**Hand-over note: visit to a solar module factory**

The customer is opening a module line and needs an automatic stringer: a machine that solders silicon cells one after another into strings with copper ribbon. Hand soldering is too slow and breaks too many cells.

**Work**
- Cells are 210 mm square and 0.2 mm thick, with twelve busbars at 17.5 mm pitch.
- A string has nine cells with 2 mm gaps and 20 mm ribbon tails.
- Tinned ribbon, 0.8 x 0.2 mm, comes on K160 spools (160 mm diameter, 160 mm long, 22 mm bore). The flux is water-based and no-clean.
- Rate: 1,600 cells an hour.
- Breakage: under 2 cells in 1,000.
- Good strings leave at the left end, face down, 978 mm above the floor. Doubtful ones are set aside.

**Operator**
- One person loads cells, at a height between 0.85 and 1.15 m, without stopping the line.
- A hand that reaches in must not get to a moving part before it stops.

**Site**
- Space: 7.0 m long, 1.9 m deep and 2.3 m high, with the doors shut.
- No section longer than 4.3 m passes the factory door.
- Mass: 3.0 t at most.
- Supply: 380 V three-phase, 30 kW at most, from the floor; air at 0.6 MPa through G1/2.
- Fume extraction: a 100 mm duct from above and a connection in the floor.

**Business**
- We expect to sell 60 a year at about €190,000, so the build cost should stay under €110,000.
- We are a special-machine builder. We have no wire erosion, and nobody will pay for casting tools at this number.

# The design

**What 1,600 cells an hour means**

Each cell gets 3600 / 1600 = 2.25 s. In that time twelve ribbons must be drawn, fluxed, cut and laid, a cell checked and placed, and another soldered. No single station can do this in sequence, so the stations work side by side along a stepping belt. The belt steps 212 mm, one cell and one gap.

Each ribbon runs from the top of one cell to the underside of the next. I cut it to 212 + 210 - 22 = 400 mm.

**Where the ribbon lives**

Twelve lanes need twelve spools, and I add a thirteenth on standby. A floor rack at the right end is easy to load. Even in two rows of seven it adds 6 x 208.5 + 160 = 1,411 mm to a machine of 6.18 m, which breaks the 7.0 m limit. So the spools hang in one row under the roof, above the process, with their axes at 1,736 mm. The machine is then 2.03 m high.

A servo on every spool would control tension well, but thirteen more servo axes work against the price. Instead each ribbon carries a brass slider with a pulley, and its weight sets the tension. An optical sensor sees the slider rise and starts a plain 24 V gear motor. The slider's 160 mm travel stores 320 mm of ribbon. At 60 rpm a full 136 mm winding pays out about 430 mm/s, against an average need of 400 / 2.25 = 178 mm/s. Near the spool's 100 mm core it is still 314 mm/s.

**Flux, crimp and cut**

The ribbons dip under a roller in a polyethylene tray, which the flux does not attack. Two clamps then grip them, and one moves back to pull them straight. Each has a 50 mm cylinder, which presses with π/4 x 50² x 0.6 = 1,180 N. The clamp at the shear also feeds the cut ends 20 mm forward into the puller's jaws.

The upper blade slopes by 1°. Between lanes that is 17.5 x tan 1° = 0.31 mm, more than the 0.2 mm ribbon, so it cuts one ribbon after another. Without wire erosion, the D2 blades are milled soft, hardened and ground. Horns on the upper blade stay against the lower one and guide it. A punch and anvil with a ground 0.4 mm step form the bend from cell top to cell underside.

**Handling a 0.2 mm cell**

A cell weighs 21 x 21 x 0.02 x 2.33 = 21 g, or 0.2 N. A Bernoulli gripper rated at 6 N lifts it from the stack on an air film, while jets part the top cells. The cell goes to a vacuum chuck, which carries it under a camera and turns it up to 5° either way. A transfer arm with silicone cups then lays it on the belt.

Two baskets of 100 cells stand on a shuttle. The shuttle's move takes 255 / 300 = 0.85 s; with the stack lift going down before it and up after it, a change takes about 3 s.

**Soldering without a hot tool on the cell**

Heated bars would press on the cell and collect flux. Infrared lamps heat all the joints of a cell at once, so I use eight of 2 kW under a polished reflector. Seven hotplates under the belt, with fourteen 400 W heaters, warm the cells first and limit the thermal shock. Together that is 16 + 5.6 = 21.6 kW, which leaves 8.4 kW of the supply for everything else.

The ribbons must stay on their busbars from the laying point to the lamps, 963 mm away. A fixed press at the lamps would leave them loose on the way. So each cell carries its own hold-down: a ladder of 430 stainless steel with 72 spring fingers, six on each ribbon. A finger 17 mm long, 2 mm wide and 0.2 mm thick, bent 0.6 mm, presses with about 0.09 N. All 72 give 6.5 N, less than the frame's weight of about 9 N, so it stays on its feet. Steel 430 is magnetic, so electromagnets can lift it. Eight hold-downs circulate, five on the solder belt and three on a return conveyor.

The lamps stand 115 mm out of step with the laying point. The belt therefore halts twice in each step: once to lay, once with a cell centred under the lamps.

**Unloading**

A second shear parts the string. A string is 9 x 210 + 8 x 2 + 2 x 20 = 1,946 mm long and cannot carry itself. A 2,246 mm bar with 29 cups lifts it from the outfeed belt into one of two trays, or onto a turnover beam that lays it face down on the discharge belt.

**Frame and shop work**

One 6.1 m frame would not pass the door. I split it into an unloader of 2,370 mm and a process section of 3,730 mm, bolted together. Each is welded from sawn 45 mm square tube, which needs no casting tools.

The process deck is 12 mm plate, drilled and tapped on the portal mill so that the stations share one pattern. It is screwed on, not welded. Its end screws are 3,480 mm apart and stand in slots with 2 mm extra each way, because a welded frame will not hold that pitch.

At 60 a year the rest follows:
- Doors, covers and mounting plates are laser-cut, and folded where they need stiffness.
- Most brackets and station plates are milled from aluminium, many from plate of finished thickness so that only outlines and holes are cut.
- The posts on the decks are sawn from extruded profile.
- Ribbon rollers and spool spindles are turned.
- Motors, screw stages, cylinders, rails, belts, lamps and switchgear are bought. The solder belt and the outfeed belt share one type of geared 400 W servo.

**Order of assembly**

Frames come first, then the ribbon feed slide, solder conveyor, hold-down return, lamp station, cell feed and transfer arm. Puller, shear, clamps, bath and spools follow, then the unloader's stations. Switchgear, most of the wiring and the doors come next. Roofs, end panels and clear panes are bonded on after that; until then the hoist has an open top. The corner light curtains and the last cables finish the job.

**Check against the brief**

- **Rate:** to be tested, and my main risk. The transfer arm lays a cell and, once the ribbons lie on it, its hold-down. These two trips come to 2 x 775 + 2 x 395 = 2,340 mm. At 2 m/s that is 1.2 s before any acceleration or lifting. The puller's 755 mm out and back takes another 1.0 s, partly in sequence with it. Soldering needs a halt of its own within the same 2.25 s. A timing chart with accelerations, lifts and the solder halt must show 2.25 s before anything is tested.
- **Breakage:** to be tested, in a counted run that must stay under 2 broken cells in 1,000.
- **String and exit:** met. The trays are 2,250 mm long, the discharge belt is at 978 mm, strings leave face down, and a reject tray is provided. The last cell is laid with 28 mm beyond the flat run of the discharge belt. Its own weight bends it there with 3 x 2330 x 9.81 x 0.028² / 0.0002 = 0.27 MPa, far below the 100 MPa or so at which wafers break.
- **Loading height:** met, with baskets standing at 960 mm, between 850 and 1,150 mm.
- **Loading without a stop:** missed. The baskets lie behind the rear light curtain, so reaching in drops the motors. Two baskets of 100 cells last 200 / 1600 h = 7.5 min.
- **Hand protection:** missed. The curtains do stop the machine, but the basket shelf passes 40 mm inside the rear beam. A hand at 2 m/s covers that in 0.02 s. Before release, hatches to the waiting basket, screened from all else that moves and unlocked only once the basket shelf stands with its drive off, must cure the first fault, and for the second, fixed panes must replace the curtains, with interlocked doors that stay locked until everything has stopped; a spool change then has to wait for that. The model doesn't show these changes yet: it still has the light curtains in place of such panes and doors, and it lacks the hatches.
- **Space:** met, at 6.18 x 1.68 x 2.03 m over belt end, panes, light curtains and duct flange, within 7.0 x 1.9 x 2.3 m.
- **Longest section:** met, at 3.86 m with the string cutter's apron run fully out over the joint, against 4.3 m.
- **Mass:** met on paper. My first estimate was 2.3 t, but the pieces add up to about 2.6 t without wire, which leaves 0.4 t for it under the 3.0 t limit. To be weighed.
- **Power:** met, at 25 kW rated, and about 26 kW if lamps, heaters, servos, blower and 24 V supplies all run at their ratings, of the 30 kW allowed. The supply cable enters through a gland in the floor.
- **Air and extraction:** met, with a G1/2 inlet, a 100 mm roof opening and a hose through the floor.
- **Cost:** not costed, so not shown. A priced parts list with shop hours must come out under €110,000 before the first machine is ordered. Weighted dancers, simple spool motors, sawn tube and the absence of castings serve it.

Two more weak spots stay open. The bonded roofs must be cut free for major work from above; screws and a seal must replace the adhesive, which the model still has. Another cell format needs other baskets, hold-downs, jaws, guides and grooved rollers; I have to ask the customer whether one is planned.

design.py (build123d, millimetres) builds the pieces and their assembly, and ends with product, the parts list, where each made piece names the folder of its shop programs. Its other words: bodies: what moves as one, the first standing still; joins: how the copies of a body hold; joints: a tree, each at 0 in the pose drawn; stops: copies that meet at the end of a range; couples: gears, screws, belts and cables; cables: drawn only; order: each copy with the way it comes from, and how far; show: about six seconds of the product at work; yearly: how many are made in a year; spec: the ratings, loads, sizes and flows of such a product; drives: what moves each axis; tools: tool points with their payload; harnesses: wires and cables with their ends, holds and runs, cut to length; fills: oil, gas, sand, potting or vacuum in a vessel, not drawn. Part 1 of 9:

FILE: design.py
import math
from collections import defaultdict
from contextlib import contextmanager
from dataclasses import dataclass

from build123d import *


# ---- Machine: x from the left end, work flows toward -x
LENGTH, DEPTH, ROOF_Z = 6100, 1610, 2018
SIDE = DEPTH / 2
LINE_Y = -380  # middle of ribbon lanes, solder belt and outfeed
PASS_Z = 995  # top of the solder belt
RIBBON_Z = 1002
RIBBON_D, RIBBON_T = 0.8, 0.2  # flat ribbon, drawn round from spool to shear
CELL, CELL_T, CELL_PITCH = 210, 0.2, 212  # G12 cell
STRING_CELLS, BELT_CELLS, STRING_TAIL = 9, 5, 20  # in a finished string, and on the solder belt; the ribbons' free ends
LANE_PITCH = 17.5  # twelve busbars on a G12 cell; other cells take other baskets, hold-downs, jaws, guides and grooved rollers
LANES = [(k - 5.5) * LANE_PITCH for k in range(12)]

# ---- Screws: pitch, clearance hole, cap head, counterbore; hexagon socket; stock lengths
# All that turns or travels is screwed with threadlocker
THREAD = {3: (0.5, 3.4, 5.5, 6.5), 4: (0.7, 4.5, 7, 8), 5: (0.8, 5.5, 8.5, 10), 6: (1, 6.6, 10, 11), 8: (1.25, 9, 13, 15), 10: (1.5, 11, 16, 18), 12: (1.75, 13.5, 18, 20)}
TAP_DRILL = {3: 2.5, 4: 3.3, 5: 4.2, 6: 5, 8: 6.8, 10: 8.5, 12: 10.2}
SOCKET = {3: 2.5, 4: 3, 5: 4, 6: 5, 8: 6, 10: 8}
SCREW_LENGTHS = (6, 8, 10, 12, 16, 20, 25, 30, 35, 40, 45, 50, 55, 60, 65, 70, 80, 90, 100, 110, 120, 130, 140, 150, 160, 180)
SLOT_PLAY = 2  # the further room, each way, of a screw that stands far from its fellows
BALL_BEARINGS = {"6000": (10, 15.1, 26, 8), "6004": (20, 27, 42, 12)}  # bore, inner ring, outside, width

# ---- Materials and finishes
FRAME = ("mild steel S235", "#787874 paint")
DOOR = ("steel DC01", "#7a7673 paint")
PANEL = ("steel DC01", "#a0a0a0 paint")
ALU = ("aluminium 6061-T6", "aluminium")
BLACK_ALU = ("aluminium 6061-T6", "#1c1c21 anodised")
OLIVE_ALU = ("aluminium 6061-T6", "#989c6c anodised")
TEAL_ALU = ("aluminium 6061-T6", "#4b9099 anodised")
PROFILE = ("aluminium 6063-T6", "aluminium")
GREY_PROFILE = ("aluminium 6063-T6", "#90908a anodised")
DARK_PROFILE = ("aluminium 6063-T6", "#38383c anodised")
BLACK_SHEET = ("steel DC01", "#1c1c21 paint")
STAINLESS = ("stainless steel 304", "stainless steel")
SHAFT = ("steel C45", "steel")
FR4 = ("FR4", "green board")
TOOL_STEEL = ("tool steel D2", "steel")
NITRIDED = ("tool steel P20", "blackened steel")
ACETAL = ("acetal (POM)", "white plastic")
BLACK_ACETAL = ("acetal (POM)", "black plastic")
PANE = ("PC", "clear")
TEAL, SLATE = "#5d9fa2 paint", "#6d8d90 paint"

UP, DOWN, LEFT, RIGHT, FRONT, BACK = (0, 0, 1), (0, 0, -1), (-1, 0, 0), (1, 0, 0), (0, -1, 0), (0, 1, 0)
ADD, CUT = Mode.ADD, Mode.SUBTRACT

# ---- Bought units at their catalogue sizes
# The light ones are held by two screws on a diagonal of their square patterns
# Motors: flange, length, bolt circle, screw, pilot, shaft length
MOTORS = {"Servo": (60, 118, 70, 5, 50, 30), "Brake servo": (60, 155, 70, 5, 50, 30), "Geared servo": (60, 213, 70, 5, 50, 30),
          "Turnover servo": (60, 250, 70, 5, 50, 30),
          "Traverse servo": (42, 150, 50, 4, 35, 30), "Spool motor": (62, 125, 52, 5, 40, 35)}
MOTOR_SHAFT, MOTOR_FLANGE, SHAFT_FLAT, BELL = 14, 8, 6, 65
BELL_SPIGOT, PILOT_PLAY = (36, 2.5), 0.04  # it centres the bell in the bore behind the bearing
# Servo stages: width, height, stroke, carriage, motor's size and length
STAGES = {"Stretch": (86, 45, 150, 80, 42, 110), "Shuttle": (60, 33, 520, 60, 40, 85), "Picker": (60, 33, 255, 60, 40, 85),
          "Lifter": (60, 33, 395, 60, 40, 85), "Cutter": (60, 33, 60, 60, 40, 85), "Transfer": (100, 80, 950, 140, 60, 120),
          "Head": (40, 26, 30, 50, 24, 60)}
STAGE_END = 20
# Twin-rod and guided cylinders: width, thickness, length, stroke, end plate, rod, rods' pitch
AIR_SLIDES = {"Shear": (96, 40, 111, 20, 17, 16, 48), "Crimper": (96, 40, 101, 10, 17, 16, 48), "Parting": (96, 40, 141, 50, 17, 16, 48),
              "Lift": (64, 33, 61, 20, 8, 10, 46), "Jaw": (64, 33, 38, 5, 8, 10, 46)}
CLAMP_CYLINDER = (66, 66, 62)
# Stroke that is left when a pad or magnet, a jaw or punch, or the pickup's cups meet the work
OVERTRAVEL, TOOL_OVERTRAVEL, CUP_OVERTRAVEL = 2, 1, 3
JAW_GAP, CRIMP_GAP = (AIR_SLIDES[kind][3] - TOOL_OVERTRAVEL for kind in ("Jaw", "Crimper"))
CUP_SQUEEZE, CUP_ORIFICE = 1, 0.4  # of the bellows on a cell; the restrictor, through which an uncovered cup draws 1.5 L/min
# Conveyor rollers: diameter, length over the axle
ROLLERS = {"Return idler": (38, 292), "Return drive": (38, 292), "Outfeed idler": (50, 260), "Snub": (30, 260)}
ROLLER_AXLE, AXLE_SPIGOT = 14, 10
RAIL_WIDE, RAIL_HIGH, BLOCK_HIGH, BLOCK_LONG, BLOCK_HOLES = 23, 22, 40, 84, 35  # profile rail 25
PULLEY_R, PULLEY_TEETH, TOOTH_PITCH, TOOTH_GROOVE, TOOTH_DEEP = 18.5, 24, 5, 3.2, 2.2  # HTD 5M
PULLEY_LEAD, TOOTHED_WIDE, TOOTHED_T = PULLEY_TEETH * TOOTH_PITCH, 15, 2  # the belt's teeth are left off
IDLER_THROW = 2  # of the eccentric sleeve that tensions a toothed belt
BELT_FROM_MOTOR, BELT_FROM_SEAT, MOTOR_SEAT = 18, 14, 8  # the belts run over the motors' shafts; the floor of the puller motor's pocket
BELT_CLAMP, BELT_CLAMP_SCREWS = (37, 30, 6), 27  # its plate across and along the belt, and thick
JOURNAL, BEARING_PLATE = 20, 15
JOURNAL_FIT, SEAT_FIT, LEAD_IN = 0.01, -0.01, 1  # k6 on shafts, M7 in housings; the chamfer of a shaft's end
KEY, KEY_LONG, KEY_SUNK, KEY_AT = 6, 20, 3.5, 33  # parallel key DIN 6885 A; its middle from the shaft's shoulder
SEAT_6004, SEAT_6000 = (BALL_BEARINGS[number][2] + SEAT_FIT for number in ("6004", "6000"))
BUFFER, CUP_HIGH, MAGNET_HIGH = 12.5, 25, 15
CHAIN_LINK, CHAIN_BAND, CHAIN_BAR, CHAIN_PEG = 18, 9, 2.5, 4.5  # of an energy chain: height, side bands, cross bars, pegs of the last link
DRIVER_T = 3  # sheet of the brackets that take a chain's free end along
DOWEL, DOWEL_LONG, DOWEL_WALL, DOWEL_FIT = 5, 20, 1, 0.05  # slotted spring pins in drilled holes
BARREL, PYROMETER = (5, 0.5, 10), (12, 1, 7)  # threaded sensors: diameter, pitch and length screwed in
STUB = 8  # how far a socket or a push-in fitting stands out
MOTOR_SOCKETS, EJECTOR_PORTS, CYLINDER_PORT = (14, 38), (18, 42), 9  # from the motor's rear, the ejector's foot and the cylinder's ends

# ---- Frames
TUBE, TUBE_R = 45, 6
TUBE_WALL, THICK_WALL, HEAVY_WALL = 4, 6, 8  # the thicker ones are tapped M5 or M6, and M8
SPLIT_X = 2370  # unloader to the left, process section to the right
SECTIONS = {"Unloader": (0, SPLIT_X, 2), "Process": (SPLIT_X, LENGTH, 4)}  # from, to, bays
UNLOADER_SPAN, PROCESS_SPAN, CROSS_SPAN = SPLIT_X - 2 * TUBE, LENGTH - SPLIT_X - 2 * TUBE, DEPTH - 2 * TUBE
SILL_Z, RAIL_TOP = 117, 752
BAY_Z, BAY_HIGH = SILL_Z + TUBE, RAIL_TOP - SILL_Z - 2 * TUBE
RAIL_Y, EAVE_Z = SIDE - TUBE / 2, ROOF_Z - TUBE
LEVELS = (SILL_Z + TUBE / 2, RAIL_TOP - TUBE / 2, ROOF_Z - TUBE / 2)  # middles of sill, deck rail and roof rail
DECK_T, UNLOADER_DECK_T = 12, 6
DECK_Z, UNLOADER_DECK_Z = RAIL_TOP + DECK_T, RAIL_TOP + UNLOADER_DECK_T
DECK_SCREW_X, DECK_SLOTS_APART = 150, 3480  # a round hole in each rail places the process deck, and its end screws stand in slots
HEADER_Z, SHEET, PANEL_LAP = 1752, 1.5, 32
SHEET_BREAK, DECK_BREAK = 0.3, 0.5  # chamfers of the cut edges that a hand meets
POST, POST_Y, REAR_POST_Y, SLOT_DEEP = 45, 235, 640, 12
CAMERA_X, DANCER_POST_X, DANCER_POST_BACK = 3963, 5880, 145
POSTS = [("Tie post", 2962, POST_Y), ("Camera post", CAMERA_X, POST_Y), ("Roof post", 2987, REAR_POST_Y), ("Roof post", 4033, POST_Y),
         ("Roof post", 5857, POST_Y), ("Dancer post", DANCER_POST_X, LINE_Y + DANCER_POST_BACK)]
JOINT_BOLTS = (740, 1740)  # over the foot of the posts
FUME_X, FUME_BORE = 3492, 100
GANTRY_X, HANGER_PITCH, HANGER_Y = SPLIT_X / 2, 600, 755
GANTRY_Z, UPPER_RUNG_Z = 1436, 1635  # middles of the tubes

# ---- Feet. A plate's length, and the foot's and the castor's place from its outer corner
FOOT_PLATE_T, FOOT_PLATE_WIDE = 12, 170
FOOT_PLATES = {"End foot plate": (170, (22.5, 30), (100, 125)), "Joint foot plate": (180, (55, 60), (115, 135)),
               "Middle foot plate": (250, (35, 60), (125, 125))}
FEET = [("End foot plate", 0, 1), ("Middle foot plate", 1025, 1), ("Joint foot plate", SPLIT_X, -1),
        ("Joint foot plate", SPLIT_X, 1), ("Middle foot plate", 4080, 1), ("End foot plate", LENGTH, -1)]
ANCHOR_HOLES = (-60, 42)
STOOLS = {85: ANCHOR_HOLES[0], 1185: ANCHOR_HOLES[0], 2278: ANCHOR_HOLES[1]}  # each with the hole that takes its anchor
STOOL_Y, ANCHOR_Y = -590, -8

# ---- Doors
DOOR_GAP, DOOR_HIGH, DOOR_DEEP = 3, 542.5, 22
HINGE_SHOULDER = 3  # a door hangs on the head of its upper pin
DOOR_Z = BAY_Z + BAY_HIGH - HINGE_SHOULDER + SHEET - DOOR_HIGH
DOOR_WIDE, WIDE_DOOR = 433.5, 554
PIVOT_X, PIVOT_Y, DOOR_SWING = 20, 10, 138
VENT, VENT_HOLE, VENT_Z = 120, 92, (130, 412)
LATCH_IN, LATCH_Z, LATCH_HOLE = 48, 273, (19, 62)
PIN_SLOT, PIN_SLOTS_APART = (6, 18), 495  # the hinge pins of the three coloured doors are oiled through them
DOOR_LOCK = (120, 22, 30)

# ---- Spools, DIN 46399 K160
SPOOL_D, SPOOL_LONG, SPOOL_BORE, SPOOL_Z, SPOOL_PITCH = 160, 160, 22, 1736, 208.5
WINDING_D = 136
SPOOLS = [3220 + k * SPOOL_PITCH for k in range(13)]
SPOOL_PLATE_Y, SPOOL_PLATE_T = LINE_Y + DANCER_POST_BACK - POST / 2, 8

# ---- Ribbon base and solder conveyor
BASE_X, BASE_Y, BASE_T, RISER = (3500, 5050), (-778, -160), 20, 40
BASE_Z = DECK_Z + RISER + BASE_T
RISER_Y = (-758, -290)
BELT_WIDE, ROLLER_FACE = 300, 320
JACK_LUG, JACK_GAP, JACK_Z, JACK_LONG = (12, 16, 20), 8, -74, 30  # a tail plate's lug for the M8 screw that tensions the belt
BELT_T = 1  # glass cloth of 0.35
DRIVE_X, DRIVE_D, TAIL_X, TAIL_D = 2868, 120, 4400, 60
DRIVE_Z, TAIL_Z = PASS_Z - BELT_T - DRIVE_D / 2, PASS_Z - BELT_T - TAIL_D / 2
CHEEK_X, CHEEK_Z, CHEEK_HIGH, CHEEK_T, BED_WIDE = (3000, 4330), 870, 80, 15, 360
HOTPLATE, HOTPLATE_PITCH, BED_X, BED_T, BOARD_T = (200, 330, 20), 202, 3652, 14, 10
HOTPLATE_SCREWS = 315  # apart: they stand beside the belt, and a plate slides out to the front with its heaters
BED_LONG, BED_Z = 7 * HOTPLATE_PITCH + 10, CHEEK_Z + CHEEK_HIGH
HEATER_PITCH, HEATER_LONG, EARTH_X = 100, 300, 3740
HEATER_DROPS = [(3360, LINE_Y + BED_WIDE / 2 + 12), (3630, BASE_Y[1] + 25), (4055, BASE_Y[1] + 25)]  # where their leads pass the deck
SUCTION_X, SUCTION_BACK, SUCTION_CHANNEL = 3450, 200, (150, 7)  # the outlet; the channel's width and depth
PEDESTAL_X, LEG_X, STAY_X = 3235, 3596, 3940

# ---- Hold-downs, their lifter and their return conveyor
HOLD_DOWN, FEET_PITCH, RETURN_BELT = (164, 290, 12), 260, 25
FIXTURE_HOLES = [(x, y) for x in (-55, 55) for y in (-135, 135)]
RUNGS, RUNG_WIDE, RUNG_Z, RUNG_SPAN = [k * 30 for k in range(-2, 3)], 4, 6, 246  # the puller's jaws fit between the fingers of two hold-downs
FINGER, FINGER_T, FINGER_PRELOAD = (17, 2), 0.2, 0.6  # reach and width; each presses with 0.09 N, all 72 with two thirds of the frame's weight
RETURNING = 3
RETURN_Y, RETURN_X, RETURN_RAIL_T, RETURN_Z = 15, (2926, 4300), 12, 950
RETURN_AXIS_Z = PASS_Z - BELT_T - ROLLERS["Return idler"][0] / 2
RETURN_WIDE = ROLLERS["Return idler"][1] + 2 * RETURN_RAIL_T
LIFTER_X, LIFTER_Z, LIFTER_BEAM, LIFTER_ADAPTER = POSTS[0][1], 1165 - OVERTRAVEL, (60, 40), (66, 64, 10)
LIFTER_CHAIN_Y, LIFTER_CHAIN = LINE_Y - 75, (44, 88, 275, 90)  # its bend; wide, high, fixed and free run
LAY_X = 4180  # where cells and hold-downs are laid on the belt

# ---- Lamp station
LAMP_X, LAMP_STROKE, COLUMN_Y, SHAFT_PITCH, SCREW_LEAD = 3217, 275, -120, 116, 10
SOLDER_STOP = (LAY_X - LAMP_X) % CELL_PITCH  # the belt halts after so much of each step, with a cell centred under the lamps
BRIDGE_Y, BRIDGE_Z, BRIDGE_T, LAMP_MOTOR_BACK = (-170, 200), 1080, 12, 150
LAMP_TAKE_UP = (-6, 2)  # the motor's travel in its slots: in to fit the belt, out to tension it
TIE_X, TIE_Z, CROWN_T = (2945, 4335), 1577.5, 15
COLUMN_HIGH = TIE_Z - CROWN_T / 2 - BRIDGE_Z
SADDLE_Z, SADDLE_HIGH, LAMP_ARM_T = 1390, 65, 12
LAMP_BOX_HOLES = (54, 22)  # apart and high
LAMP_BLOCK_Y, LAMP_BLOCK_HIGH, LAMP_BLOCK_FOOT, LAMP_BLOCK_SCREWS, LAMP_WAYS = (-20, 8), 28, 15, (80, -37), (18, 6)  # the terminals: their number and pitch
PYROMETER_Y, SIGHT_HOLE = 88, 6  # it looks down between two lamps
HOOD, HOOD_Z, HOOD_T, REFLECTOR = (380, 340, 80), 1370, 2, (290, 280, 33)
LAMPS, LAMP_DROP, FAN_PITCH, FAN_COLLAR, FAN_HOLES = [(k - 3.5) * 35 for k in range(8)], 38, 296, 20, 71.5
# Both fans blow into a gallery in the reflector's back; the air leaves between its fins, over the lamps' seals
GALLERY, GALLERY_FLOOR, AIR_CHANNEL = (364, 60, 12), 3, 6  # long, wide and deep
AIR_CHANNELS = [side * x for side in (-1, 1) for x in (16, 28, 50, 60, 80, 90, 100, 121, 131)]
THERMOSTAT_Y = -95

# ---- Cell feed
PICKER_X, LANE_Y, BASKET_Y, BASKET_PITCH, BASKET_STAGE_Y = 3660, 395, 650, STAGES["Picker"][2], 560
SHELF_Z, SHELF_T, BASKET, LIFT_PAD, STACK_STROKE = 950, 10, (250, 8, 46), 120, 65  # basket: side, floor, height
PORTAL_Y, PORTAL_WIDE, PORTAL_Z, PICKER_PAD = (228, 794), 190, 1115, 18
KNIFE_Y, KNIFE_T, STACK_SENSOR_X = 772, 12, -30  # the air knife's face
CHUCK, CHUCK_T, CHUCK_Z, ROTARY_HIGH = 200, 15, 1005, 55
REJECT_BIN = (240, 240, 50)
CARRY_Z = 1012  # underside of a cell on the transfer arm
STACK_Z, PICK_Z = CHUCK_Z, CHUCK_Z + 2.5  # the top cell at jets and sensor, between the basket's fingers; the Bernoulli pad's face
LIGHT_X, LIGHT_Z, LIGHT_PITCH, CAMERA_Z = (3805, 4185), 1272, 200, 1500
ARM_X, ARM_POSTS_Y, ARM_Z, ARM_BEAM_T = 4381, (-130, 480), 1207, 15
ARM_TOP = ARM_Z + ARM_BEAM_T + STAGES["Transfer"][1]
ARM_MIDDLE = LINE_Y + STAGES["Transfer"][2] / 2
ARM_SCREWS, ARM_SCREWS_SUNK = (84, 1110), 7  # pitches of the M5 holes in the transfer stage's underside; the beam's counterbores
ARM_CHAIN_AT, ARM_CHAIN = (95, -300), (52, 91, 330, 250)
SHUTTLE_CHAIN_AT, SHUTTLE_CHAIN = (CAMERA_X - 230, LANE_Y - 60), (44, 130, 170, 245)
GUSSET_X, HEAD_Z, HEAD_T, HEAD_STAGE_Z, HEAD_CUPS = 4215, 1065, 12, 1155, (140, 6 * LANE_PITCH)  # the cups stand between the ribbons

# ---- Ribbon puller
PULLER_X, PULLER_RANGE, PULLER_WIDE, NOSE = 4564, (-600, 155), 168, 126
PULLER_RAIL_Y, PULLER_BELT_Y, PULLER_PULLEYS = LINE_Y - 240, LINE_Y - 292, (3800, 4975)
PULLER_SADDLE_T, PULLER_ARM_Z, PULLER_CHAIN = 15, 1114, (38, 74, 150, 385)
UPRIGHT_HIGH = PULLER_ARM_Z - BASE_Z - BLOCK_HIGH - PULLER_SADDLE_T
GRIPPER_Z, GRIPPER_END, JAW_X, JAW_Z = 1012, 91, 64, 1047
JAW_WIDE, LOWER_JAW_T, UPPER_JAW_T = 2 * LANES[-1] + 8, 2, 2
GUIDE_X, GUIDE_Z, GUIDE_T, GUIDE_STANDS = (4440, 4840), 991, 8, (4462, 4738)
RIBBON_CUT, RIBBON_GRIP = CELL_PITCH + CELL - 22, 4  # over one cell and under the next; what of it lies in the jaws

# ---- Shear, clamps and flux bath
SHEAR_X, CLAMP_X, STRETCH_X, BATH_X = 4890, 4975, 5487, 5635
STATION_WIDE, STATION_T = 240, 15  # between the sides; plates
STATION_Z, CLAMP_TOP, CLAMP_STROKE, PRESS_BAR, PAD_T = BASE_Z + STATION_T, 1108, 10, (16, 30), 3
CLAMP_GAP = CLAMP_STROKE - OVERTRAVEL
CLAMP_THICK, CLAMP_SCREWS = 55, (32, 52)
# After each cut the shut clamp at the shear feeds the ribbons through the comb into the open jaws; it is drawn forward
FEED_STROKE, FEED_SLIDE, FEED_END = 20, (110, BASE_Z - DECK_Z), 6  # the slide's width and height; its end wall
SHEAR_TOP, CRIMPER_Z, CYLINDER_X, BLADE, BLADE_X, ANVIL_Z = 1165, 1159, 26, (6, 220, 50), -36, 960
COMB_GROOVE = (2.2, 2, 1)  # wide, deep, corner
BLADE_GAP, BLADE_LAND, UPPER_RAKE, LOWER_RAKE = 0.03, 0.3, 4, 1
BLADE_LONG, BLADE_PASS, SHEAR_ANGLE = {"Shear": 230, "Parting": 270}, 6, 1  # how far the edges pass each other; the upper one's slope
HORN, HORN_LAP, HORN_RELIEF = 9, 4, 6  # an upper blade's horns stay on the lower blade and guide it
CRIMP_STEP, CRIMP_NOSE = (1.2, CELL_T + RIBBON_T), (8, 3)  # long and high: the step from a cell's top to the next one's underside
COMB_X, COMB_T, COMB_SCREWS, COMB_DOWELS, FOOT_DOWELS = -4, 8, (4, 208), (-4, 222), (60, 298)  # x and pitch
BATH_BASE_X, BATH_Z, BATH_WIDE, BATH_SIDE_T = (5168, 5665), DECK_Z + 15, 280, 12
BATH_ROLLER, BATH_ROLLER_PITCH, DIP_Z, KNOB_Z, DRIP_Z = 36, 116, 908, 1040, 902
ROLLER_LONG, RIBBON_AXLE = 222, 16

# ---- Dancers
DANCER_X, DANCER_Z, DANCER_D, SLIDER_HIGH = 5828, 1335, 96, 50
SLIDER_Z = 1250  # at rest on the end of its slot
DANCER_FRAME_Z, DANCER_BAR, DANCER_GUIDE_X, DANCER_GUIDE_T, DANCER_SLOT = (1170, 1450), 15, 5897, 12, 8
SENSOR_BAR_Z, SENSOR_BAR, SENSOR_SCREWS = 1205, (17, 224, 20), 190
DANCER_BOARD, DANCER_BOARD_T, EYE_HIGH, BOARD_PLUG = ((-134, 116), (-10, 74)), 1.6, 62, (-126, 43)  # from the bar's middle; the plug's first pin
TURN_GROOVE, BRACKET_T, BRACKET_REACH = 97, 10, 50
TURN_ROLLERS = [("inlet roller", "Turn roller", 5790, 1880, 1), ("top roller", "Turn roller", 5930, 1880, 1),
                ("side roller", "Ribbon roller", 5930, 1125, 1), ("bottom roller", "Turn roller", 5830, 890, -1)]  # x, z, side of its screws
# Each spool pays off through an eyelet of its own, in line with its lane's groove; the far spools feed the outer lanes
SPOOL_LANES, EYELETS_X = sorted(LANES, key=abs, reverse=True), [3840 + k * 170 for k in range(len(LANES))]
EYELET_Z, EYELET_DROP, EYELET_STUD = 1930, 16, 240

# ---- String cutter
CUTTER_X, CUTTER_TOP, CUTTER_WIDE, PARTING_X, PARTING_EDGE, PARTING_Z = 2620, 1228, 290, 2675, 2636, 992
CUTTER_Z = DECK_Z + STAGES["Cutter"][1] + STATION_T
CUTTER_CHAIN_AT, CUTTER_CHAIN = (CUTTER_X - 200, LINE_Y + 190), (44, 88, 350, 215)
APRON_X, BRIDGE_SHEET_X, BRIDGE_STAND_X = (2300, 2626), (2660, 2845), 2748

# ---- Outfeed and discharge belts, on three cross bearers
BEARERS, BEARER_Z, BEARER_T, LEG, RUN_WIDE, RUN_SIDE_T = (353, 1052, 2052), 897, 12, 60, 260, 10
OUTFEED_TOP, OUTFEED_X, OUTFEED_DRIVE, OUTFEED_D = 990, (95, 2280), (562, 823), ROLLERS["Outfeed idler"][0]
OUTFEED_Z = OUTFEED_TOP - BELT_T - OUTFEED_D / 2
TAKE_UP, TAKE_UP_NOSE = (-8, 8), 28  # an end roller's travel in its slots, and the side's end beyond it
OUTFEED_SNUBS = [(528, 912), (596, 912)]
RETURN_BARS, RETURN_BAR_Z, RETURN_BAR, RETURN_BAR_FIT = (865, 1530), 920, 16, 0.05
DISCHARGE_Y, DISCHARGE_TOP, DISCHARGE_X, DISCHARGE_D = 270, 978, (-40, 2110), 68
DISCHARGE_Z = DISCHARGE_TOP - BELT_T - DISCHARGE_D / 2
DISCHARGE_SNUBS = (937, 1610)
STRING_SENSORS, SENSOR_STALK_X = ((88, 1095), (2210, 1080)), 1355

# ---- Trays and turnover
TRAY, TRAY_Y, TRAY_Z, TRAY_LEG_PITCH, SHOE_T = (2250, 250, 20), 660, 1035, 1140, 10
TRAY_SCREWS = TRAY[0] - 40  # apart
TURNOVER_Y, TURNOVER_Z, TURNOVER_SHAFT, TURNOVER_ARMS = 95, 1015, 30, 1100
TURNOVER_REACH, TURNOVER_X = DISCHARGE_Y - TURNOVER_Y, (BEARERS[0] + BEARERS[-1]) / 2
TURNOVER_LONG = 10 * CELL_PITCH - 40
TURNOVER_FLAT = (41, 10)  # long, and from the axis
TURNOVER_SPAN = BEARERS[-1] - BEARERS[0] - BEARING_PLATE

# ---- String pickup
CUP_PITCH, CUP_ROWS, PICKUP_Z, PICKUP_LONG, PICKUP_STROKE, VACUUM_RAIL = 146, 140, 1150 - CUP_OVERTRAVEL, 2246, 110, 25
CUP_STATIONS = {"Front": [k * CUP_PITCH for k in range(-7, 8)], "Rear": [(k + (k > 2) / 2) * CUP_PITCH for k in range(-7, 7)]}
VACUUM_BORE, EJECTOR_X = TAP_DRILL[10], -258
PICKUP_BOX, PICKUP_SOCKETS_Y = (60, 52, 52), (-52, -76)  # on the cylinder: the motor's sockets, and the bulkheads of the ejector's lines
TROLLEY_Z, TROLLEY_T, TROLLEY_WIDE = GANTRY_Z + TUBE / 2 + BLOCK_HIGH, 20, 120
GUIDE_ROD_PITCH, GUIDE_ROD_TOP, CAGE_Z, CAGE_PITCH, CYLINDER_Z, TIE_RODS, FLOAT_HIGH = 730, 1640, 1302, 96, 1440, 56.5, 67
GUIDE_ROD, ROD_SEAT = 30, 6
TRAVERSE_PULLEYS = 1410
CHAIN_SHELF_Z, CHAIN_SHELF, TROLLEY_CHAIN_Y, TROLLEY_CHAIN = 1765, (60, 40, 4), -650, (50, 140, 615, 245)  # behind the header
MAST_Y, MAST_WIDE, MAST_OFF, TROLLEY_HOLE = -41, 34, 12, 170
TRAVERSE_BELT_X = GANTRY_X - (HANGER_PITCH - TUBE) / 2 + BELT_FROM_SEAT

# ---- Controls and air
PLATE_PITCH = (LENGTH - SPLIT_X - TUBE) / 4
PLATE_Y, PLATE_Z, PLATE_HIGH = -560, BAY_Z + SHEET, BAY_HIGH - SHEET
DIN_LONG, DIN_HIGH, DIN_ROWS, DUCT_Z, DUCT_SLOTS = 800, 7.5, (160, 385), 272, (20, 40, 30)  # slots: number, pitch, width
DUCT_RIVET, DUCT_RIVETS = 6, (3, 385)  # the duct's push rivets: diameter, number and pitch
WINDOWS, WINDOW_Z = (4, 205, 190), (50, 503)  # for the cables, under and over the rows: number, pitch, width
DRIVE_ROW_Z, DRIVE_BOX, AXIS_PITCH, DRIVE_SOCKETS_Y = 330, (130, 170, 160), 30, (-60, -125)
CURTAIN_X, CURTAIN_Y, CURTAIN_TOP = (3470, 5142), -778, 1250
# Slim light curtains on the corner posts close the whole front and back, and clear panes both ends
GUARD_BAR, GUARD_Z, PANE_T = (30, 36), (740, 1770), 4
VALVE_X, VALVE_Y, AIR_SET_X, AIR_SET_Y, SCREEN_Z = 5086, -650, 5945, 560, 1285
VALVES, VALVE_PORTS, VALVE_PITCH, AIR_OUTLETS = 11, (-50, -25), 10.5, [(x, z) for z in (-14, 0, 14) for x in (-5.5, 5.5)]
BOX_PORTS, BOX_SOCKETS = [(x, z) for z in (-33, -11, 11, 33) for x in (-17, 17)], (-26, 0, 26)  # in front, and at its side
THIN_SHEET, PLATE_T, BRACKET_SHEET, HEAVY_SHEET = 1, 4, 4, 6
UPRIGHT_T = 12  # of the stands for light curtain, valves and air set, on which a hand may lean
BLOWER_AT, BLOWER_FOOT, TRAP_LONG, EXHAUST_Y = (3780, 150), 9, 150, 690
# Rail devices: width, height, depth, terminals a side
RAIL_DEVICES = {"Main breaker": (72, 85, 70, 4), "Branch breakers": (126, 85, 70, 7), "Contactor": (55, 115, 120, 3),
                "Power supply": (86, 125, 128, 10), "Power controller": (110, 120, 150, 12), "Terminal strip": (372, 56, 48, 75),
                "Motion PLC": (427, 100, 90, 122), "Safety relay": (112, 100, 114, 32),
                "Vision computer": (180, 110, 110, 30), "Circuit protector": (372, 56, 70, 60)}
TERMINAL_TIERS = (-22, -45)  # in front of the rail
DEVICE_GAPS = {"Branch breakers": 33, "Contactor": 21, "Motion PLC": 20}  # to the next device on the rail

# ---- Openings in deck, floor and back panel
SLING_HOLES = [(x, y) for x in (2750, 5750) for y in (-650, 650)]
DECK_OPENINGS = [(PULLER_PULLEYS[0], PULLER_BELT_Y, 90), (PICKER_X, BASKET_Y, 30), (SUCTION_X, LINE_Y + SUCTION_BACK, 50)]
GLAND_AT, ISOLATOR_AT, STOP_BUTTON_AT = (-1600, 725), (-1600, 150), (150, 225)  # from the middles of floor and back panel
HATCH, HATCH_X, HATCH_LAP = (1400, BAY_HIGH - 20), -790, PANEL_LAP + 10  # the opening in the process section's welded back, beside the isolator and behind the blower
STOP_BUTTON_HOLE = 30
DECK_CHAMFER, UNDER_DECK = 3, RAIL_TOP - 2 * TUBE  # where cables and hoses go down
GROMMET_HOLE = 28

# ---- Cable trays on the floors: each harness is tied along a strip of its own
TRAYS, TRAY_WIRE, TRAY_STRIP, TRAY_RIM = {"Unloader": (160, 2360), "Process": (2380, 5980)}, 5, (21, 1), 30
TIE_PITCH, BEHIND_PLATE = 100, 45
TRAY_LANES = [-480 + 25 * k for k in range(19)]
FLOOR_Z = BAY_Z + SHEET
LOOPS = {"door": 255, "turnover": 295, "pickup air": 430, "pickup cable": 470, "lamps": 840, "picker": 645, "stretch": 440, "feed": 410}  # free lengths
IN_CHAIN = {"trolley": 900, "cutter": 590, "lifter": 385, "shuttle": 475, "arm": 620, "puller": 525}
CUT_TO_FIT = {  # free lengths of single ways, by harness and by where they start
    "24 V feed": {"Switchgear plate-2 -308": 630},
    "Camera and lights": {"Switchgear plate-2 -134": 410},
    "Cell feed motors": {"Servo drive-3 encoder 1": 555, "floor 4436 280": 880},
    "Chuck": {"filter inlet": 1270, "rotary table": 82},
    "Conveyor motors": {"Servo drive-2 encoder 2": 550, "Servo drive-2 encoder 3": 520, "lifter motor post 920": 1240},
    "Door fans": {"Circuit protector-1 bottom 30": 500, "Circuit protector-1 bottom 32": 535, "floor 3": 555},
    "Drive mains": {"Drive plate-1 -102": 410, "Drive plate-1 -308": 485, "Drive plate-1 308": 420, "Terminal strip-1 bottom 16": 370},
    "Guard curtains": {"Circuit protector-1 bottom 40": 650},
    "Guards, stop buttons and panel": {"Circuit protector-1 bottom 36": 545, "Terminal strip-2 bottom 15": 605, "Terminal strip-2 bottom 21": 480,
                                       "Terminal strip-2 bottom 53": 585, "Terminal strip-2 bottom 69": 590},
    "Heaters": {"Power controller-3 bottom 11": 480, "Power controller-3 bottom 5": 505, "Power controller-3 bottom 7": 520,
                "Power controller-3 bottom 9": 485, "Switchgear plate-2 -102": 650, "Terminal strip-1 bottom 36": 530,
                "Terminal strip-1 bottom 56": 505},
    "Lamps": {"Motion PLC-1 top 42": 410, "Power controller-1 bottom 1": 510, "Terminal strip-2 bottom 73": 635},
    "Lifter": {"Switchgear plate-2 -212": 860, "valve drop": 950},
    "Outfeed and turnover motors": {"Servo drive-1 encoder 1": 495},
    "Pickup": {"mast 320": 325, "pickup encoder": 180, "pickup power": 180},
    "Return drum and feed sensors": {"Switchgear plate-2 -70": 520, "floor 3150 160": 660, "return stand": 1300},
    "Ribbon air": {"box port 6": 460, "box port 7": 515},
    "Safety outputs": {"Circuit protector-1 bottom 8": 500, "Drive plate-1 134": 500},
    "Spools and dancers": {"Motion PLC-1 top 86": 385, "Motion PLC-1 top 88": 375, "Motion PLC-1 top 90": 380},
    "Transfer head": {"Switchgear plate-2 -38": 615, "floor 4428 360": 765},
    "Traverse motor": {"Servo drive-1 encoder 3": 520},
    "Unloader sensors": {"Motion PLC-1 top 10": 365},
    "Valve island and field box": {"Power controller-1 bottom socket 1": 700},
}
LANE_Z, OVER_LANES = FLOOR_Z + TRAY_WIRE + TRAY_STRIP[1], FLOOR_Z + WINDOW_Z[0]


# ---- Features. A span is (from, to), or a length about 0. Sketches across X lie in (y, z), across Y in (x, z), across Z in (x, y).


def ends(span):
    return span if isinstance(span, tuple) else (-span / 2, span / 2)


def pair(pitch, middle=0):
    return [middle - pitch / 2, middle + pitch / 2]


def row(count, pitch, middle=0):
    return [middle + (k - (count - 1) / 2) * pitch for k in range(count)]


def grid(*axes):
    """All points whose coordinates come from these numbers or lists."""
    points = [()]
    for axis in axes:
        points = [(*p, v) for p in points for v in (axis if isinstance(axis, (list, tuple)) else [axis])]
    return points


def diagonal(wide, long, z):
    return [(-wide / 2, -long / 2, z), (wide / 2, long / 2, z)]


def polar(count, r):
    return [(r * math.cos(2 * math.pi * k / count), r * math.sin(2 * math.pi * k / count)) for k in range(count)]


def across(axis, span):
    low, high = ends(span)
    return {"X": Plane.YZ.offset(low), "Y": Plane.XZ.offset(-high), "Z": Plane.XY.offset(low)}[axis], high - low


def slab(axis, span, wide, high, at=((0, 0),), r=0, mode=ADD):
    """Rectangles with corner radius r, extruded along the axis."""
    plane, length = across(axis, span)
    with BuildSketch(plane) as sketch:
        with Locations(*at):
            if r:
                RectangleRounded(wide, high, r)
            else:
                Rectangle(wide, high)
    extrude(sketch.sketch, length, dir=plane.z_dir, mode=mode)


def block(x, y, z, r=0, mode=ADD):
    (x0, x1), (y0, y1) = ends(x), ends(y)
    slab("Z", z, x1 - x0, y1 - y0, [((x0 + x1) / 2, (y0 + y1) / 2)], r, mode)


def rod(axis, span, d, at=((0, 0),), mode=ADD):
    plane, length = across(axis, span)
    with BuildSketch(plane) as sketch:
        with Locations(*at):
            Circle(d / 2)
    extrude(sketch.sketch, length, dir=plane.z_dir, mode=mode)


def bore(axis, span, d, at=((0, 0),)):
    rod(axis, span, d, at, CUT)


def slot(span, wide, at, angle=0):
    """Slots for screws, cut across Z; they lie at that angle to x."""
    plane, length = across("Z", span)
    with BuildSketch(plane) as sketch:
        with Locations(*at):
            SlotCenterToCenter(2 * SLOT_PLAY, wide, angle)
    extrude(sketch.sketch, length, dir=plane.z_dir, mode=CUT)


def break_edges(part, size, *ways):
    """Chamfers the outline of the faces that lie farthest out each way."""
    faces = [face for way in ways for face in part.faces().group_by(Axis((0, 0, 0), way))[-1]]
    chamfer([*dict.fromkeys(edge for face in faces for edge in face.outer_wire().edges())], size)


def hexagon(axis, span, flats, mode=ADD):
    plane, length = across(axis, span)
    with BuildSketch(plane) as sketch:
        RegularPolygon(flats / 2, 6, major_radius=False)
    extrude(sketch.sketch, length, dir=plane.z_dir, mode=mode)


def stubs(axis, face, d, at):
    """Sockets or push-in fittings that stand on the face at that place of the axis."""
    rod(axis, tuple(sorted((face, face + math.copysign(STUB, face)))), d, at)


def outline(corners):
    """The face within corners (u, v) or (u, v, radius)."""
    points = [Vector(c[0], c[1]) for c in corners]
    runs = []
    for k, here in enumerate(points):
        radius = corners[k][2] if len(corners[k]) > 2 else 0
        back, on = (points[k - 1] - here).normalized(), (points[(k + 1) % len(points)] - here).normalized()
        half = math.radians(back.get_angle(on)) / 2
        if radius:
            leg, rise = radius / math.tan(half), radius / math.sin(half) - radius
            runs.append([here + back * leg, here + (back + on).normalized() * rise, here + on * leg])
        else:
            runs.append([here])
    with BuildSketch() as sketch:
        with BuildLine():
            for run, following in zip(runs, runs[1:] + runs[:1]):
                if len(run) == 3:
                    ThreePointArc(*run)
                if (following[0] - run[-1]).length > 1e-6:
                    Line(run[-1], following[0])
        make_face()
    return sketch.sketch.face()


def prism(axis, span, corners, at=((0, 0),), mode=ADD):
    plane, length = across(axis, span)
    face = outline(corners)
    with BuildSketch(plane) as sketch:
        with Locations(*at):
            add(face)
    extrude(sketch.sketch, length, dir=plane.z_dir, mode=mode)


def mirrored(half):
    """An outline that is symmetric about u = 0, from its right half."""
    return [*half, *[(-c[0], *c[1:]) for c in reversed(half) if c[0]]]


def turned(axis, start, *steps, hole=0):
    """A body of revolution from start on; a step is (diameter, to), or (diameter, to, diameter there) for a cone."""
    points = [(hole / 2, start)]
    for d, to, *cone in steps:
        points += [(d / 2, points[-1][1]), ((cone[0] if cone else d) / 2, to)]
    points = list(dict.fromkeys([*points, (hole / 2, points[-1][1])]))
    plane, about = {"X": (Plane.YX, Axis.X), "Y": (Plane.XY, Axis.Y), "Z": (Plane.XZ, Axis.Z)}[axis]
    with BuildSketch(plane) as sketch:
        Polygon(*points, align=None)
    revolve(sketch.sketch, about)


def folded(axis, span, path, t, r=None):
    """Sheet of thickness t that lies left of the path, bent at its corners with inside radius r."""
    r = r or t
    points = [Vector(*p) for p in path]
    normals = [Vector(0, 0, 1).cross((b - a).normalized()) for a, b in zip(points, points[1:])]
    near, far = [], []
    for here, before, after in zip(points, [normals[0], *normals], [*normals, normals[-1]]):
        there = here + (before + after) * (t / (1 + before.dot(after)))
        bend = before.cross(after).Z
        radii = (0, 0) if abs(bend) < 1e-9 else (r + t, r) if bend > 0 else (r, r + t)
        near.append((here.X, here.Y, radii[0]))
        far.append((there.X, there.Y, radii[1]))
    prism(axis, span, near + far[::-1])


def pan(long, wide, deep, t):
    """An open tray on z = 0, four sides folded up, corners relieved."""
    for axis, span, width in (("X", long, wide), ("Y", wide, long)):
        folded(axis, span - 4 * t, [(-width / 2, deep), (-width / 2, 0), (width / 2, 0), (width / 2, deep)], t)


def frame_tube(axis, length, wall=TUBE_WALL):
    slab(axis, (0, length), TUBE, TUBE, r=TUBE_R)
    slab(axis, (0, length), TUBE - 2 * wall, TUBE - 2 * wall, r=max(TUBE_R - wall, 0), mode=CUT)


def slot_profile(axis, span, size):
    """Square aluminium profile with four 8 mm T-slots and a core hole for M8."""
    face, lip, floor = size / 2, size / 2 - 4, size / 2 - SLOT_DEEP
    side = [(face, -face, 2), (face, -4), (lip, -4), (lip, -10), (lip - 2, -10), (floor, -4), (floor, 4), (lip - 2, 10), (lip, 10), (lip, 4), (face, 4)]
    prism(axis, span, [(u * c - v * s, u * s + v * c, *r) for c, s in ((1, 0), (0, 1), (-1, 0), (0, -1)) for u, v, *r in side])
    bore(axis, span, TAP_DRILL[8])
    slab(axis, span, face - 14, face - 14, grid(pair(face + 10), pair(face + 10)), 1, CUT)


def belt_face(wheels, out):
    """What a belt encloses, out from its inner side. wheels: (u, v, radius) anticlockwise, the radius negative for one outside the loop."""
    circles = [(Vector(u, v), r + out) for u, v, r in wheels]
    strands = []
    for (a, ra), (b, rb) in zip(circles, circles[1:] + circles[:1]):
        angle = math.atan2((b - a).Y, (b - a).X) - math.acos((ra - rb) / (b - a).length)
        normal = Vector(math.cos(angle), math.sin(angle))
        strands.append((a + normal * ra, b + normal * rb))
    with BuildSketch() as sketch:
        with BuildLine():
            for (start, end), (following, _) in zip(strands, strands[1:] + strands[:1]):
                Line(start, end)
                TangentArc(end, following, tangent=end - start)
        make_face()
    return sketch.sketch.face()


def belt_loop(axis, span, wheels, t):
    plane, length = across(axis, span)
    outer, inner = belt_face(wheels, t), belt_face(wheels, 0)
    with BuildSketch(plane) as sketch:
        add(outer)
        add(inner, mode=CUT)
    extrude(sketch.sketch, length, dir=plane.z_dir, mode=ADD)


def bearing_ring(number, outer):
    hole, ring, outside, width = BALL_BEARINGS[number]
    turned("Z", 0, (outside if outer else ring, width), hole=ring + 0.6 if outer else hole)


def screw_holes(piece):
    """The clearance holes, counterbores and tapped holes of all screws that go through or into the piece."""
    sizes = defaultdict(list)
    for at, way, d, depth in HOLES[piece]:
        sizes[d, depth].append(Plane(origin=at, z_dir=way).location)
    low = (Align.CENTER, Align.CENTER, Align.MIN)
    for (d, depth), places in sizes.items():
        with Locations(*places):
            if depth:
                Cylinder(d / 2, depth, align=low, mode=CUT)
            else:
                Cone(d / 2, d / 8, 3 * d / 8, align=low, mode=CUT)


# ---- Standard parts


def make_cap_screw(d, length):
    with BuildPart() as part:
        turned("Z", -length, (d, 0), (THREAD[d][2], d))
        hexagon("Z", (d / 2, d), SOCKET[d], CUT)
    return part.part


def make_button_screw(d, length):
    with BuildPart() as part:
        head = 1.9 * d if d < 6 else 1.75 * d
        turned("Z", -length, (d, 0), (head, 0.1 * d), (head, 0.55 * d, 0.8 * d))
        hexagon("Z", (0.2 * d, d), 0.6 * d, CUT)
    return part.part


def make_countersunk_screw(d, length):
    with BuildPart() as part:
        turned("Z", -length, (d, -0.62 * d), (d, 0, 2.24 * d))
        hexagon("Z", (-0.4 * d, 0), 0.6 * d, CUT)
    return part.part


def make_set_screw(d, length):
    with BuildPart() as part:
        turned("Z", -length, (d, 0))
        hexagon("Z", (-d / 2, 0), d / 2, CUT)
    return part.part


def make_spring_pin():
    # Drawn nearly closed, as it sits in its hole
    with BuildPart() as part:
        d, half = DOWEL + DOWEL_FIT, DOWEL_LONG / 2
        turned("Z", -half, (d - 0.6, 1 - half, d), (d, half - 1), (d, half, d - 0.6))
        bore("Z", DOWEL_LONG, d - 2 * DOWEL_WALL)
        block((0, d), 0.6, DOWEL_LONG, mode=CUT)
    return part.part


# ---- Bought drives and guides


def motor_case(kind):
    """Its flange lies on z = 0 and the shaft points up."""
    size, long, _, _, pilot, _ = MOTORS[kind]
    if kind == "Spool motor":
        turned("Z", -long, (size - 10, -50), (size, 0))
    else:
        slab("Z", (-MOTOR_FLANGE, 0), size, size, r=1.5)
        half, flat = size / 2, size * 0.2
        prism("Z", (-long, 0), mirrored([(flat, -half), (half, -flat), (half, flat), (flat, half)]))
        block((-half - 4, 0), 16, (6 - long, MOTOR_SOCKETS[1] + 8 - long), 2)
        stubs("X", -half - 4, 12, [(0, z - long) for z in MOTOR_SOCKETS])
    rod("Z", (0, 3), pilot)
    bore("Z", (-40, 3), MOTOR_SHAFT + 0.1)


def motor_shaft(kind):
    long = MOTORS[kind][5]
    turned("Z", -39.9, (MOTOR_SHAFT, long))
    block((SHAFT_FLAT, MOTOR_SHAFT), MOTOR_SHAFT, (10, long), mode=CUT)


def stage_body(kind):
    """It lies along x about mid-stroke, with its motor at +x."""
    wide, high, stroke, carriage, motor, motor_long = STAGES[kind]
    half = (stroke + carriage) / 2 + STAGE_END
    block(2 * half, wide, (0, high - 3))
    block(stroke + carriage, wide - 16, (6, high), mode=CUT)
    slab("X", (half, half + motor_long), motor, motor, [(0, motor / 2 + 1)], 4)
    stubs("X", half + motor_long, 12, grid(pair(20) if motor > 30 else 0, motor / 2 + 1))
    rod("X", 2 * half, wide / 6, [(0, high / 2)])


def stage_carriage(kind):
    wide, high, _, carriage, _, _ = STAGES[kind]
    block(carriage, wide - 16.1, (6.05, high))
    bore("X", carriage, wide / 6 + 0.1, [(0, high / 2)])


def port_side(kind):
    return FRONT if kind in ("Lift", "Jaw") else BACK


def slide_case(kind):
    """Its front face lies on z = 0 and the rods point down."""
    wide, thick, long, _, _, d, pitch = AIR_SLIDES[kind]
    block(thick, wide, (0, long), 3)
    bore("Z", (0, long - 14), d + 0.1, grid(0, pair(pitch)))
    slab("Z", (0, long), 4, 6, grid(pair(thick / 2), pair(wide)), mode=CUT)
    stubs("Y", port_side(kind)[1] * wide / 2, 10, grid(0, [CYLINDER_PORT, long - CYLINDER_PORT]))


def slide_rods(kind):
    wide, thick, long, _, plate, d, pitch = AIR_SLIDES[kind]
    block(thick - 2, wide - 2, (-plate - 1, -1), 2)
    rod("Z", (-1, long - 14), d, grid(0, pair(pitch)))


def roller_axle(kind):
    rod("Y", ROLLERS[kind][1], ROLLER_AXLE)


def return_axle(kind, side):
    """Screwed to one rail; its hollow spigot, through which a motor's lead leaves, rests in the other."""
    roller_axle(kind)
    span = tuple(sorted((0, side * RETURN_WIDE / 2)))
    rod("Y", span, AXLE_SPIGOT - 0.05)
    bore("Y", span, 6)


def roller_shell(kind):
    d, long = ROLLERS[kind]
    turned("Y", 2 - long / 2, (d, long / 2 - 2), hole=ROLLER_AXLE + 0.1)


def return_shell(kind):
    d, long = ROLLERS[kind]
    grooves = [s for y in pair(FEET_PITCH) for s in zip((d + 1.8, d), pair(RETURN_BELT + 0.6, y))]
    turned("Y", 2 - long / 2, *grooves, (d + 1.8, long / 2 - 2), hole=ROLLER_AXLE + 0.1)


def profile_rail(long):
    half = RAIL_WIDE / 2
    prism("X", long, mirrored([(half, 0), (half, 8), (half - 3, 11), (half - 3, 14), (half, 17), (half, RAIL_HIGH)]))


def energy_chain(axis, wide, high, fixed, free):
    """A U with its bend at -x and its fixed run on the origin's line, open on the outer radius.
    Drawn as it lies, without its links' joints and its pegs, and without the upper band if on its side."""
    def band(span, thick, mode):
        prism(axis, span, [(fixed, 0), (fixed, thick), (thick, thick, r - thick), (thick, high - thick, r - thick), (free, high - thick), (free, high), (0, high, r), (0, 0, r)], mode=mode)

    r, (near, far) = high / 2, ends(wide)
    band(wide, CHAIN_LINK, ADD)
    band((near + CHAIN_BAND, far - CHAIN_BAND * (axis != "Z")), CHAIN_LINK - CHAIN_BAR, CUT)
    for end, v in ((fixed, 0), (free, high)):
        slab(axis, wide, 3, 8, grid(list(range(int(r) + 5, int(end) - 35, 20)), v), mode=CUT)


def toothed_pulley(hub, hole):
    """The belt lies on z = 0 to 15, the hub below."""
    turned("Z", -hub, *[(32, -3)] * (hub > 3), (44, -1), (2 * PULLEY_R, TOOTHED_WIDE + 1), (44, TOOTHED_WIDE + 3), hole=hole)
    bore("Z", (-1, TOOTHED_WIDE + 1), TOOTH_GROOVE, polar(PULLEY_TEETH, PULLEY_R - TOOTH_DEEP + TOOTH_GROOVE / 2))


def stand(wide, high, thick):
    """An upright plate across the line, with two ears at its foot."""
    half = wide / 2
    prism("X", thick, mirrored([(half + 20, 0), (half + 20, 12), (half, 12, 4), (half, high)]))
    slab("X", thick, wide - 60, high - 70, [(0, high / 2)], 12, CUT)


def suction_cup(high, lip):
    turned("Z", -high, (lip, 4 - high, 9), (9, 7 - high, lip - 1), (lip - 1, 10 - high, 8), (8, -5), (10, 0), (5, 5), hole=CUP_ORIFICE)
    bore("Z", (-high, 0), 2)


def make_servo_case():
    with BuildPart() as part:
        motor_case("Servo")
        screw_holes("Servo case")
    return part.part


def make_servo_shaft():
    with BuildPart() as part:
        motor_shaft("Servo")
    return part.part


def make_brake_servo_case():
    with BuildPart() as part:
        motor_case("Brake servo")
        screw_holes("Brake servo case")
    return part.part


def make_brake_servo_shaft():
    with BuildPart() as part:
        motor_shaft("Brake servo")
    return part.part


def make_geared_servo_case():
    with BuildPart() as part:
        motor_case("Geared servo")
        screw_holes("Geared servo case")
    return part.part


def make_geared_servo_shaft():
    with BuildPart() as part:
        motor_shaft("Geared servo")
    return part.part


def make_turnover_servo_case():
    with BuildPart() as part:
        motor_case("Turnover servo")
        screw_holes("Turnover servo case")
    return part.part


def make_turnover_servo_shaft():
    with BuildPart() as part:
        motor_shaft("Turnover servo")
    return part.part


def make_traverse_servo_case():
    with BuildPart() as part:
        motor_case("Traverse servo")
        screw_holes("Traverse servo case")
    return part.part


def make_traverse_servo_shaft():
    with BuildPart() as part:
        motor_shaft("Traverse servo")
    return part.part


def make_spool_motor_case():
    with BuildPart() as part:
        motor_case("Spool motor")
        screw_holes("Spool motor case")
    return part.part


def make_spool_motor_shaft():
    with BuildPart() as part:
        turned("Z", -39.9, (MOTOR_SHAFT, 4), (22, 15), (12, MOTORS["Spool motor"][5]))
    return part.part


def make_stretch_stage():
    with BuildPart() as part:
        stage_body("Stretch")
        screw_holes("Stretch stage")
    return part.part


def make_stretch_carriage():
    with BuildPart() as part:
        stage_carriage("Stretch")
        screw_holes("Stretch carriage")
    return part.part


def make_shuttle_stage():
    with BuildPart() as part:
        stage_body("Shuttle")
        screw_holes("Shuttle stage")
    return part.part


def make_shuttle_carriage():
    with BuildPart() as part:
        stage_carriage("Shuttle")
        screw_holes("Shuttle carriage")
    return part.part


def make_picker_stage():
    with BuildPart() as part:
        stage_body("Picker")
        screw_holes("Picker stage")
    return part.part


def make_picker_carriage():
    with BuildPart() as part:
        stage_carriage("Picker")
        screw_holes("Picker carriage")
    return part.part


def make_lifter_stage():
    with BuildPart() as part:
        stage_body("Lifter")
        screw_holes("Lifter stage")
    return part.part


def make_lifter_carriage():
    with BuildPart() as part:
        stage_carriage("Lifter")
        screw_holes("Lifter carriage")
    return part.part


def make_cutter_stage():
    with BuildPart() as part:
        stage_body("Cutter")
        screw_holes("Cutter stage")
    return part.part


def make_cutter_carriage():
    with BuildPart() as part:
        stage_carriage("Cutter")
        screw_holes("Cutter carriage")
    return part.part


def make_transfer_stage():
    with BuildPart() as part:
        stage_body("Transfer")
        screw_holes("Transfer stage")
    return part.part


def make_transfer_carriage():
    with BuildPart() as part:
        stage_carriage("Transfer")
        screw_holes("Transfer carriage")
    return part.part


def make_head_stage():
    with BuildPart() as part:
        stage_body("Head")
        screw_holes("Head stage")
    return part.part


def make_head_carriage():
    with BuildPart() as part:
        stage_carriage("Head")
        screw_holes("Head carriage")
    return part.part


def make_shear_cylinder():
    with BuildPart() as part:
        slide_case("Shear")
        screw_holes("Shear cylinder")
    return part.part


def make_shear_rods():
    with BuildPart() as part:
        slide_rods("Shear")
        screw_holes("Shear rods")
    return part.part


def make_crimper_cylinder():
    with BuildPart() as part:
        slide_case("Crimper")
        screw_holes("Crimper cylinder")
    return part.part


def make_crimper_rods():
    with BuildPart() as part:
        slide_rods("Crimper")
        screw_holes("Crimper rods")
    return part.part


def make_parting_cylinder():
    with BuildPart() as part:
        slide_case("Parting")
        screw_holes("Parting cylinder")
    return part.part


def make_parting_rods():
    with BuildPart() as part:
        slide_rods("Parting")
        screw_holes("Parting rods")
    return part.part

def make_lift_cylinder():
    with BuildPart() as part:
        slide_case("Lift")
        screw_holes("Lift cylinder")
    return part.part


def make_lift_rods():
    with BuildPart() as part:
        slide_rods("Lift")
        screw_holes("Lift rods")
    return part.part


def make_jaw_cylinder():
    with BuildPart() as part:
        slide_case("Jaw")
        screw_holes("Jaw cylinder")
    return part.part


def make_jaw_rods():
    with BuildPart() as part:
        slide_rods("Jaw")
        screw_holes("Jaw rods")
    return part.part


def make_return_idler_axle():
    with BuildPart() as part:
        return_axle("Return idler", -1)
        screw_holes("Return idler axle")
    return part.part


def make_return_idler_roller():
    with BuildPart() as part:
        return_shell("Return idler")
    return part.part


def make_return_drive_axle():
    with BuildPart() as part:
        return_axle("Return drive", 1)
        screw_holes("Return drive axle")
    return part.part


def make_return_drive_roller():
    with BuildPart() as part:
        return_shell("Return drive")
    return part.part


def make_outfeed_idler_axle():
    with BuildPart() as part:
        rod("Y", RUN_WIDE + 2 * RUN_SIDE_T, ROLLER_AXLE)
        screw_holes("Outfeed idler axle")
    return part.part


def make_outfeed_idler_roller():
    with BuildPart() as part:
        roller_shell("Outfeed idler")
    return part.part


def make_snub_axle():
    with BuildPart() as part:
        roller_axle("Snub")
        screw_holes("Snub axle")
    return part.part


def make_snub_roller():
    with BuildPart() as part:
        roller_shell("Snub")
    return part.part


def make_guide_block():
    with BuildPart() as part:
        half = RAIL_WIDE / 2 + 0.05
        block(BLOCK_LONG, 48, (5.5, BLOCK_HIGH), 2)
        prism("X", BLOCK_LONG, mirrored([(half, 0), (half, 8), (half - 3, 11), (half - 3, 14), (half, 17), (half, RAIL_HIGH + 0.05)]), mode=CUT)
        screw_holes("Guide block")
    return part.part


def make_motor_pulley():
    # Its slit taper bush, drawn tight from the outer face, grips the shaft; drawn as one
    with BuildPart() as part:
        toothed_pulley(BELT_FROM_MOTOR - 5, MOTOR_SHAFT)
        block((0, 12), 1.5, 2 * BELT_FROM_MOTOR, mode=CUT)
    return part.part


def make_idler_sleeve():
    with BuildPart() as part:
        turned("Z", -BELT_FROM_SEAT, (22, -3.1), (16, TOOTHED_WIDE + 3.1), (22, TOOTHED_WIDE + 6))
        hexagon("Z", (-BELT_FROM_SEAT, -5), 24)
        screw_holes("Idler sleeve")
    return part.part


def make_idler_pulley():
    with BuildPart() as part:
        toothed_pulley(3, 16.1)
    return part.part


def make_belt_clamp_plate():
    # Its teeth mesh with the belt's and are left off
    with BuildPart() as part:
        block(*BELT_CLAMP[:2], (0, BELT_CLAMP[2]), 2)
        screw_holes("Belt clamp plate")
    return part.part


def make_shaft_coupling():
    # Two slit hubs and the cross slide between them, drawn as one
    with BuildPart() as part:
        turned("Z", 8, (45, 30), (42, 34), (45, 58), hole=MOTOR_SHAFT)
        bore("Z", (32, 58), JOURNAL)
        block((0, JOURNAL / 2 + KEY - KEY_SUNK + 0.3), KEY, (32, 58), mode=CUT)
        block(1.5, (0, 23), (8, 58), mode=CUT)
    return part.part
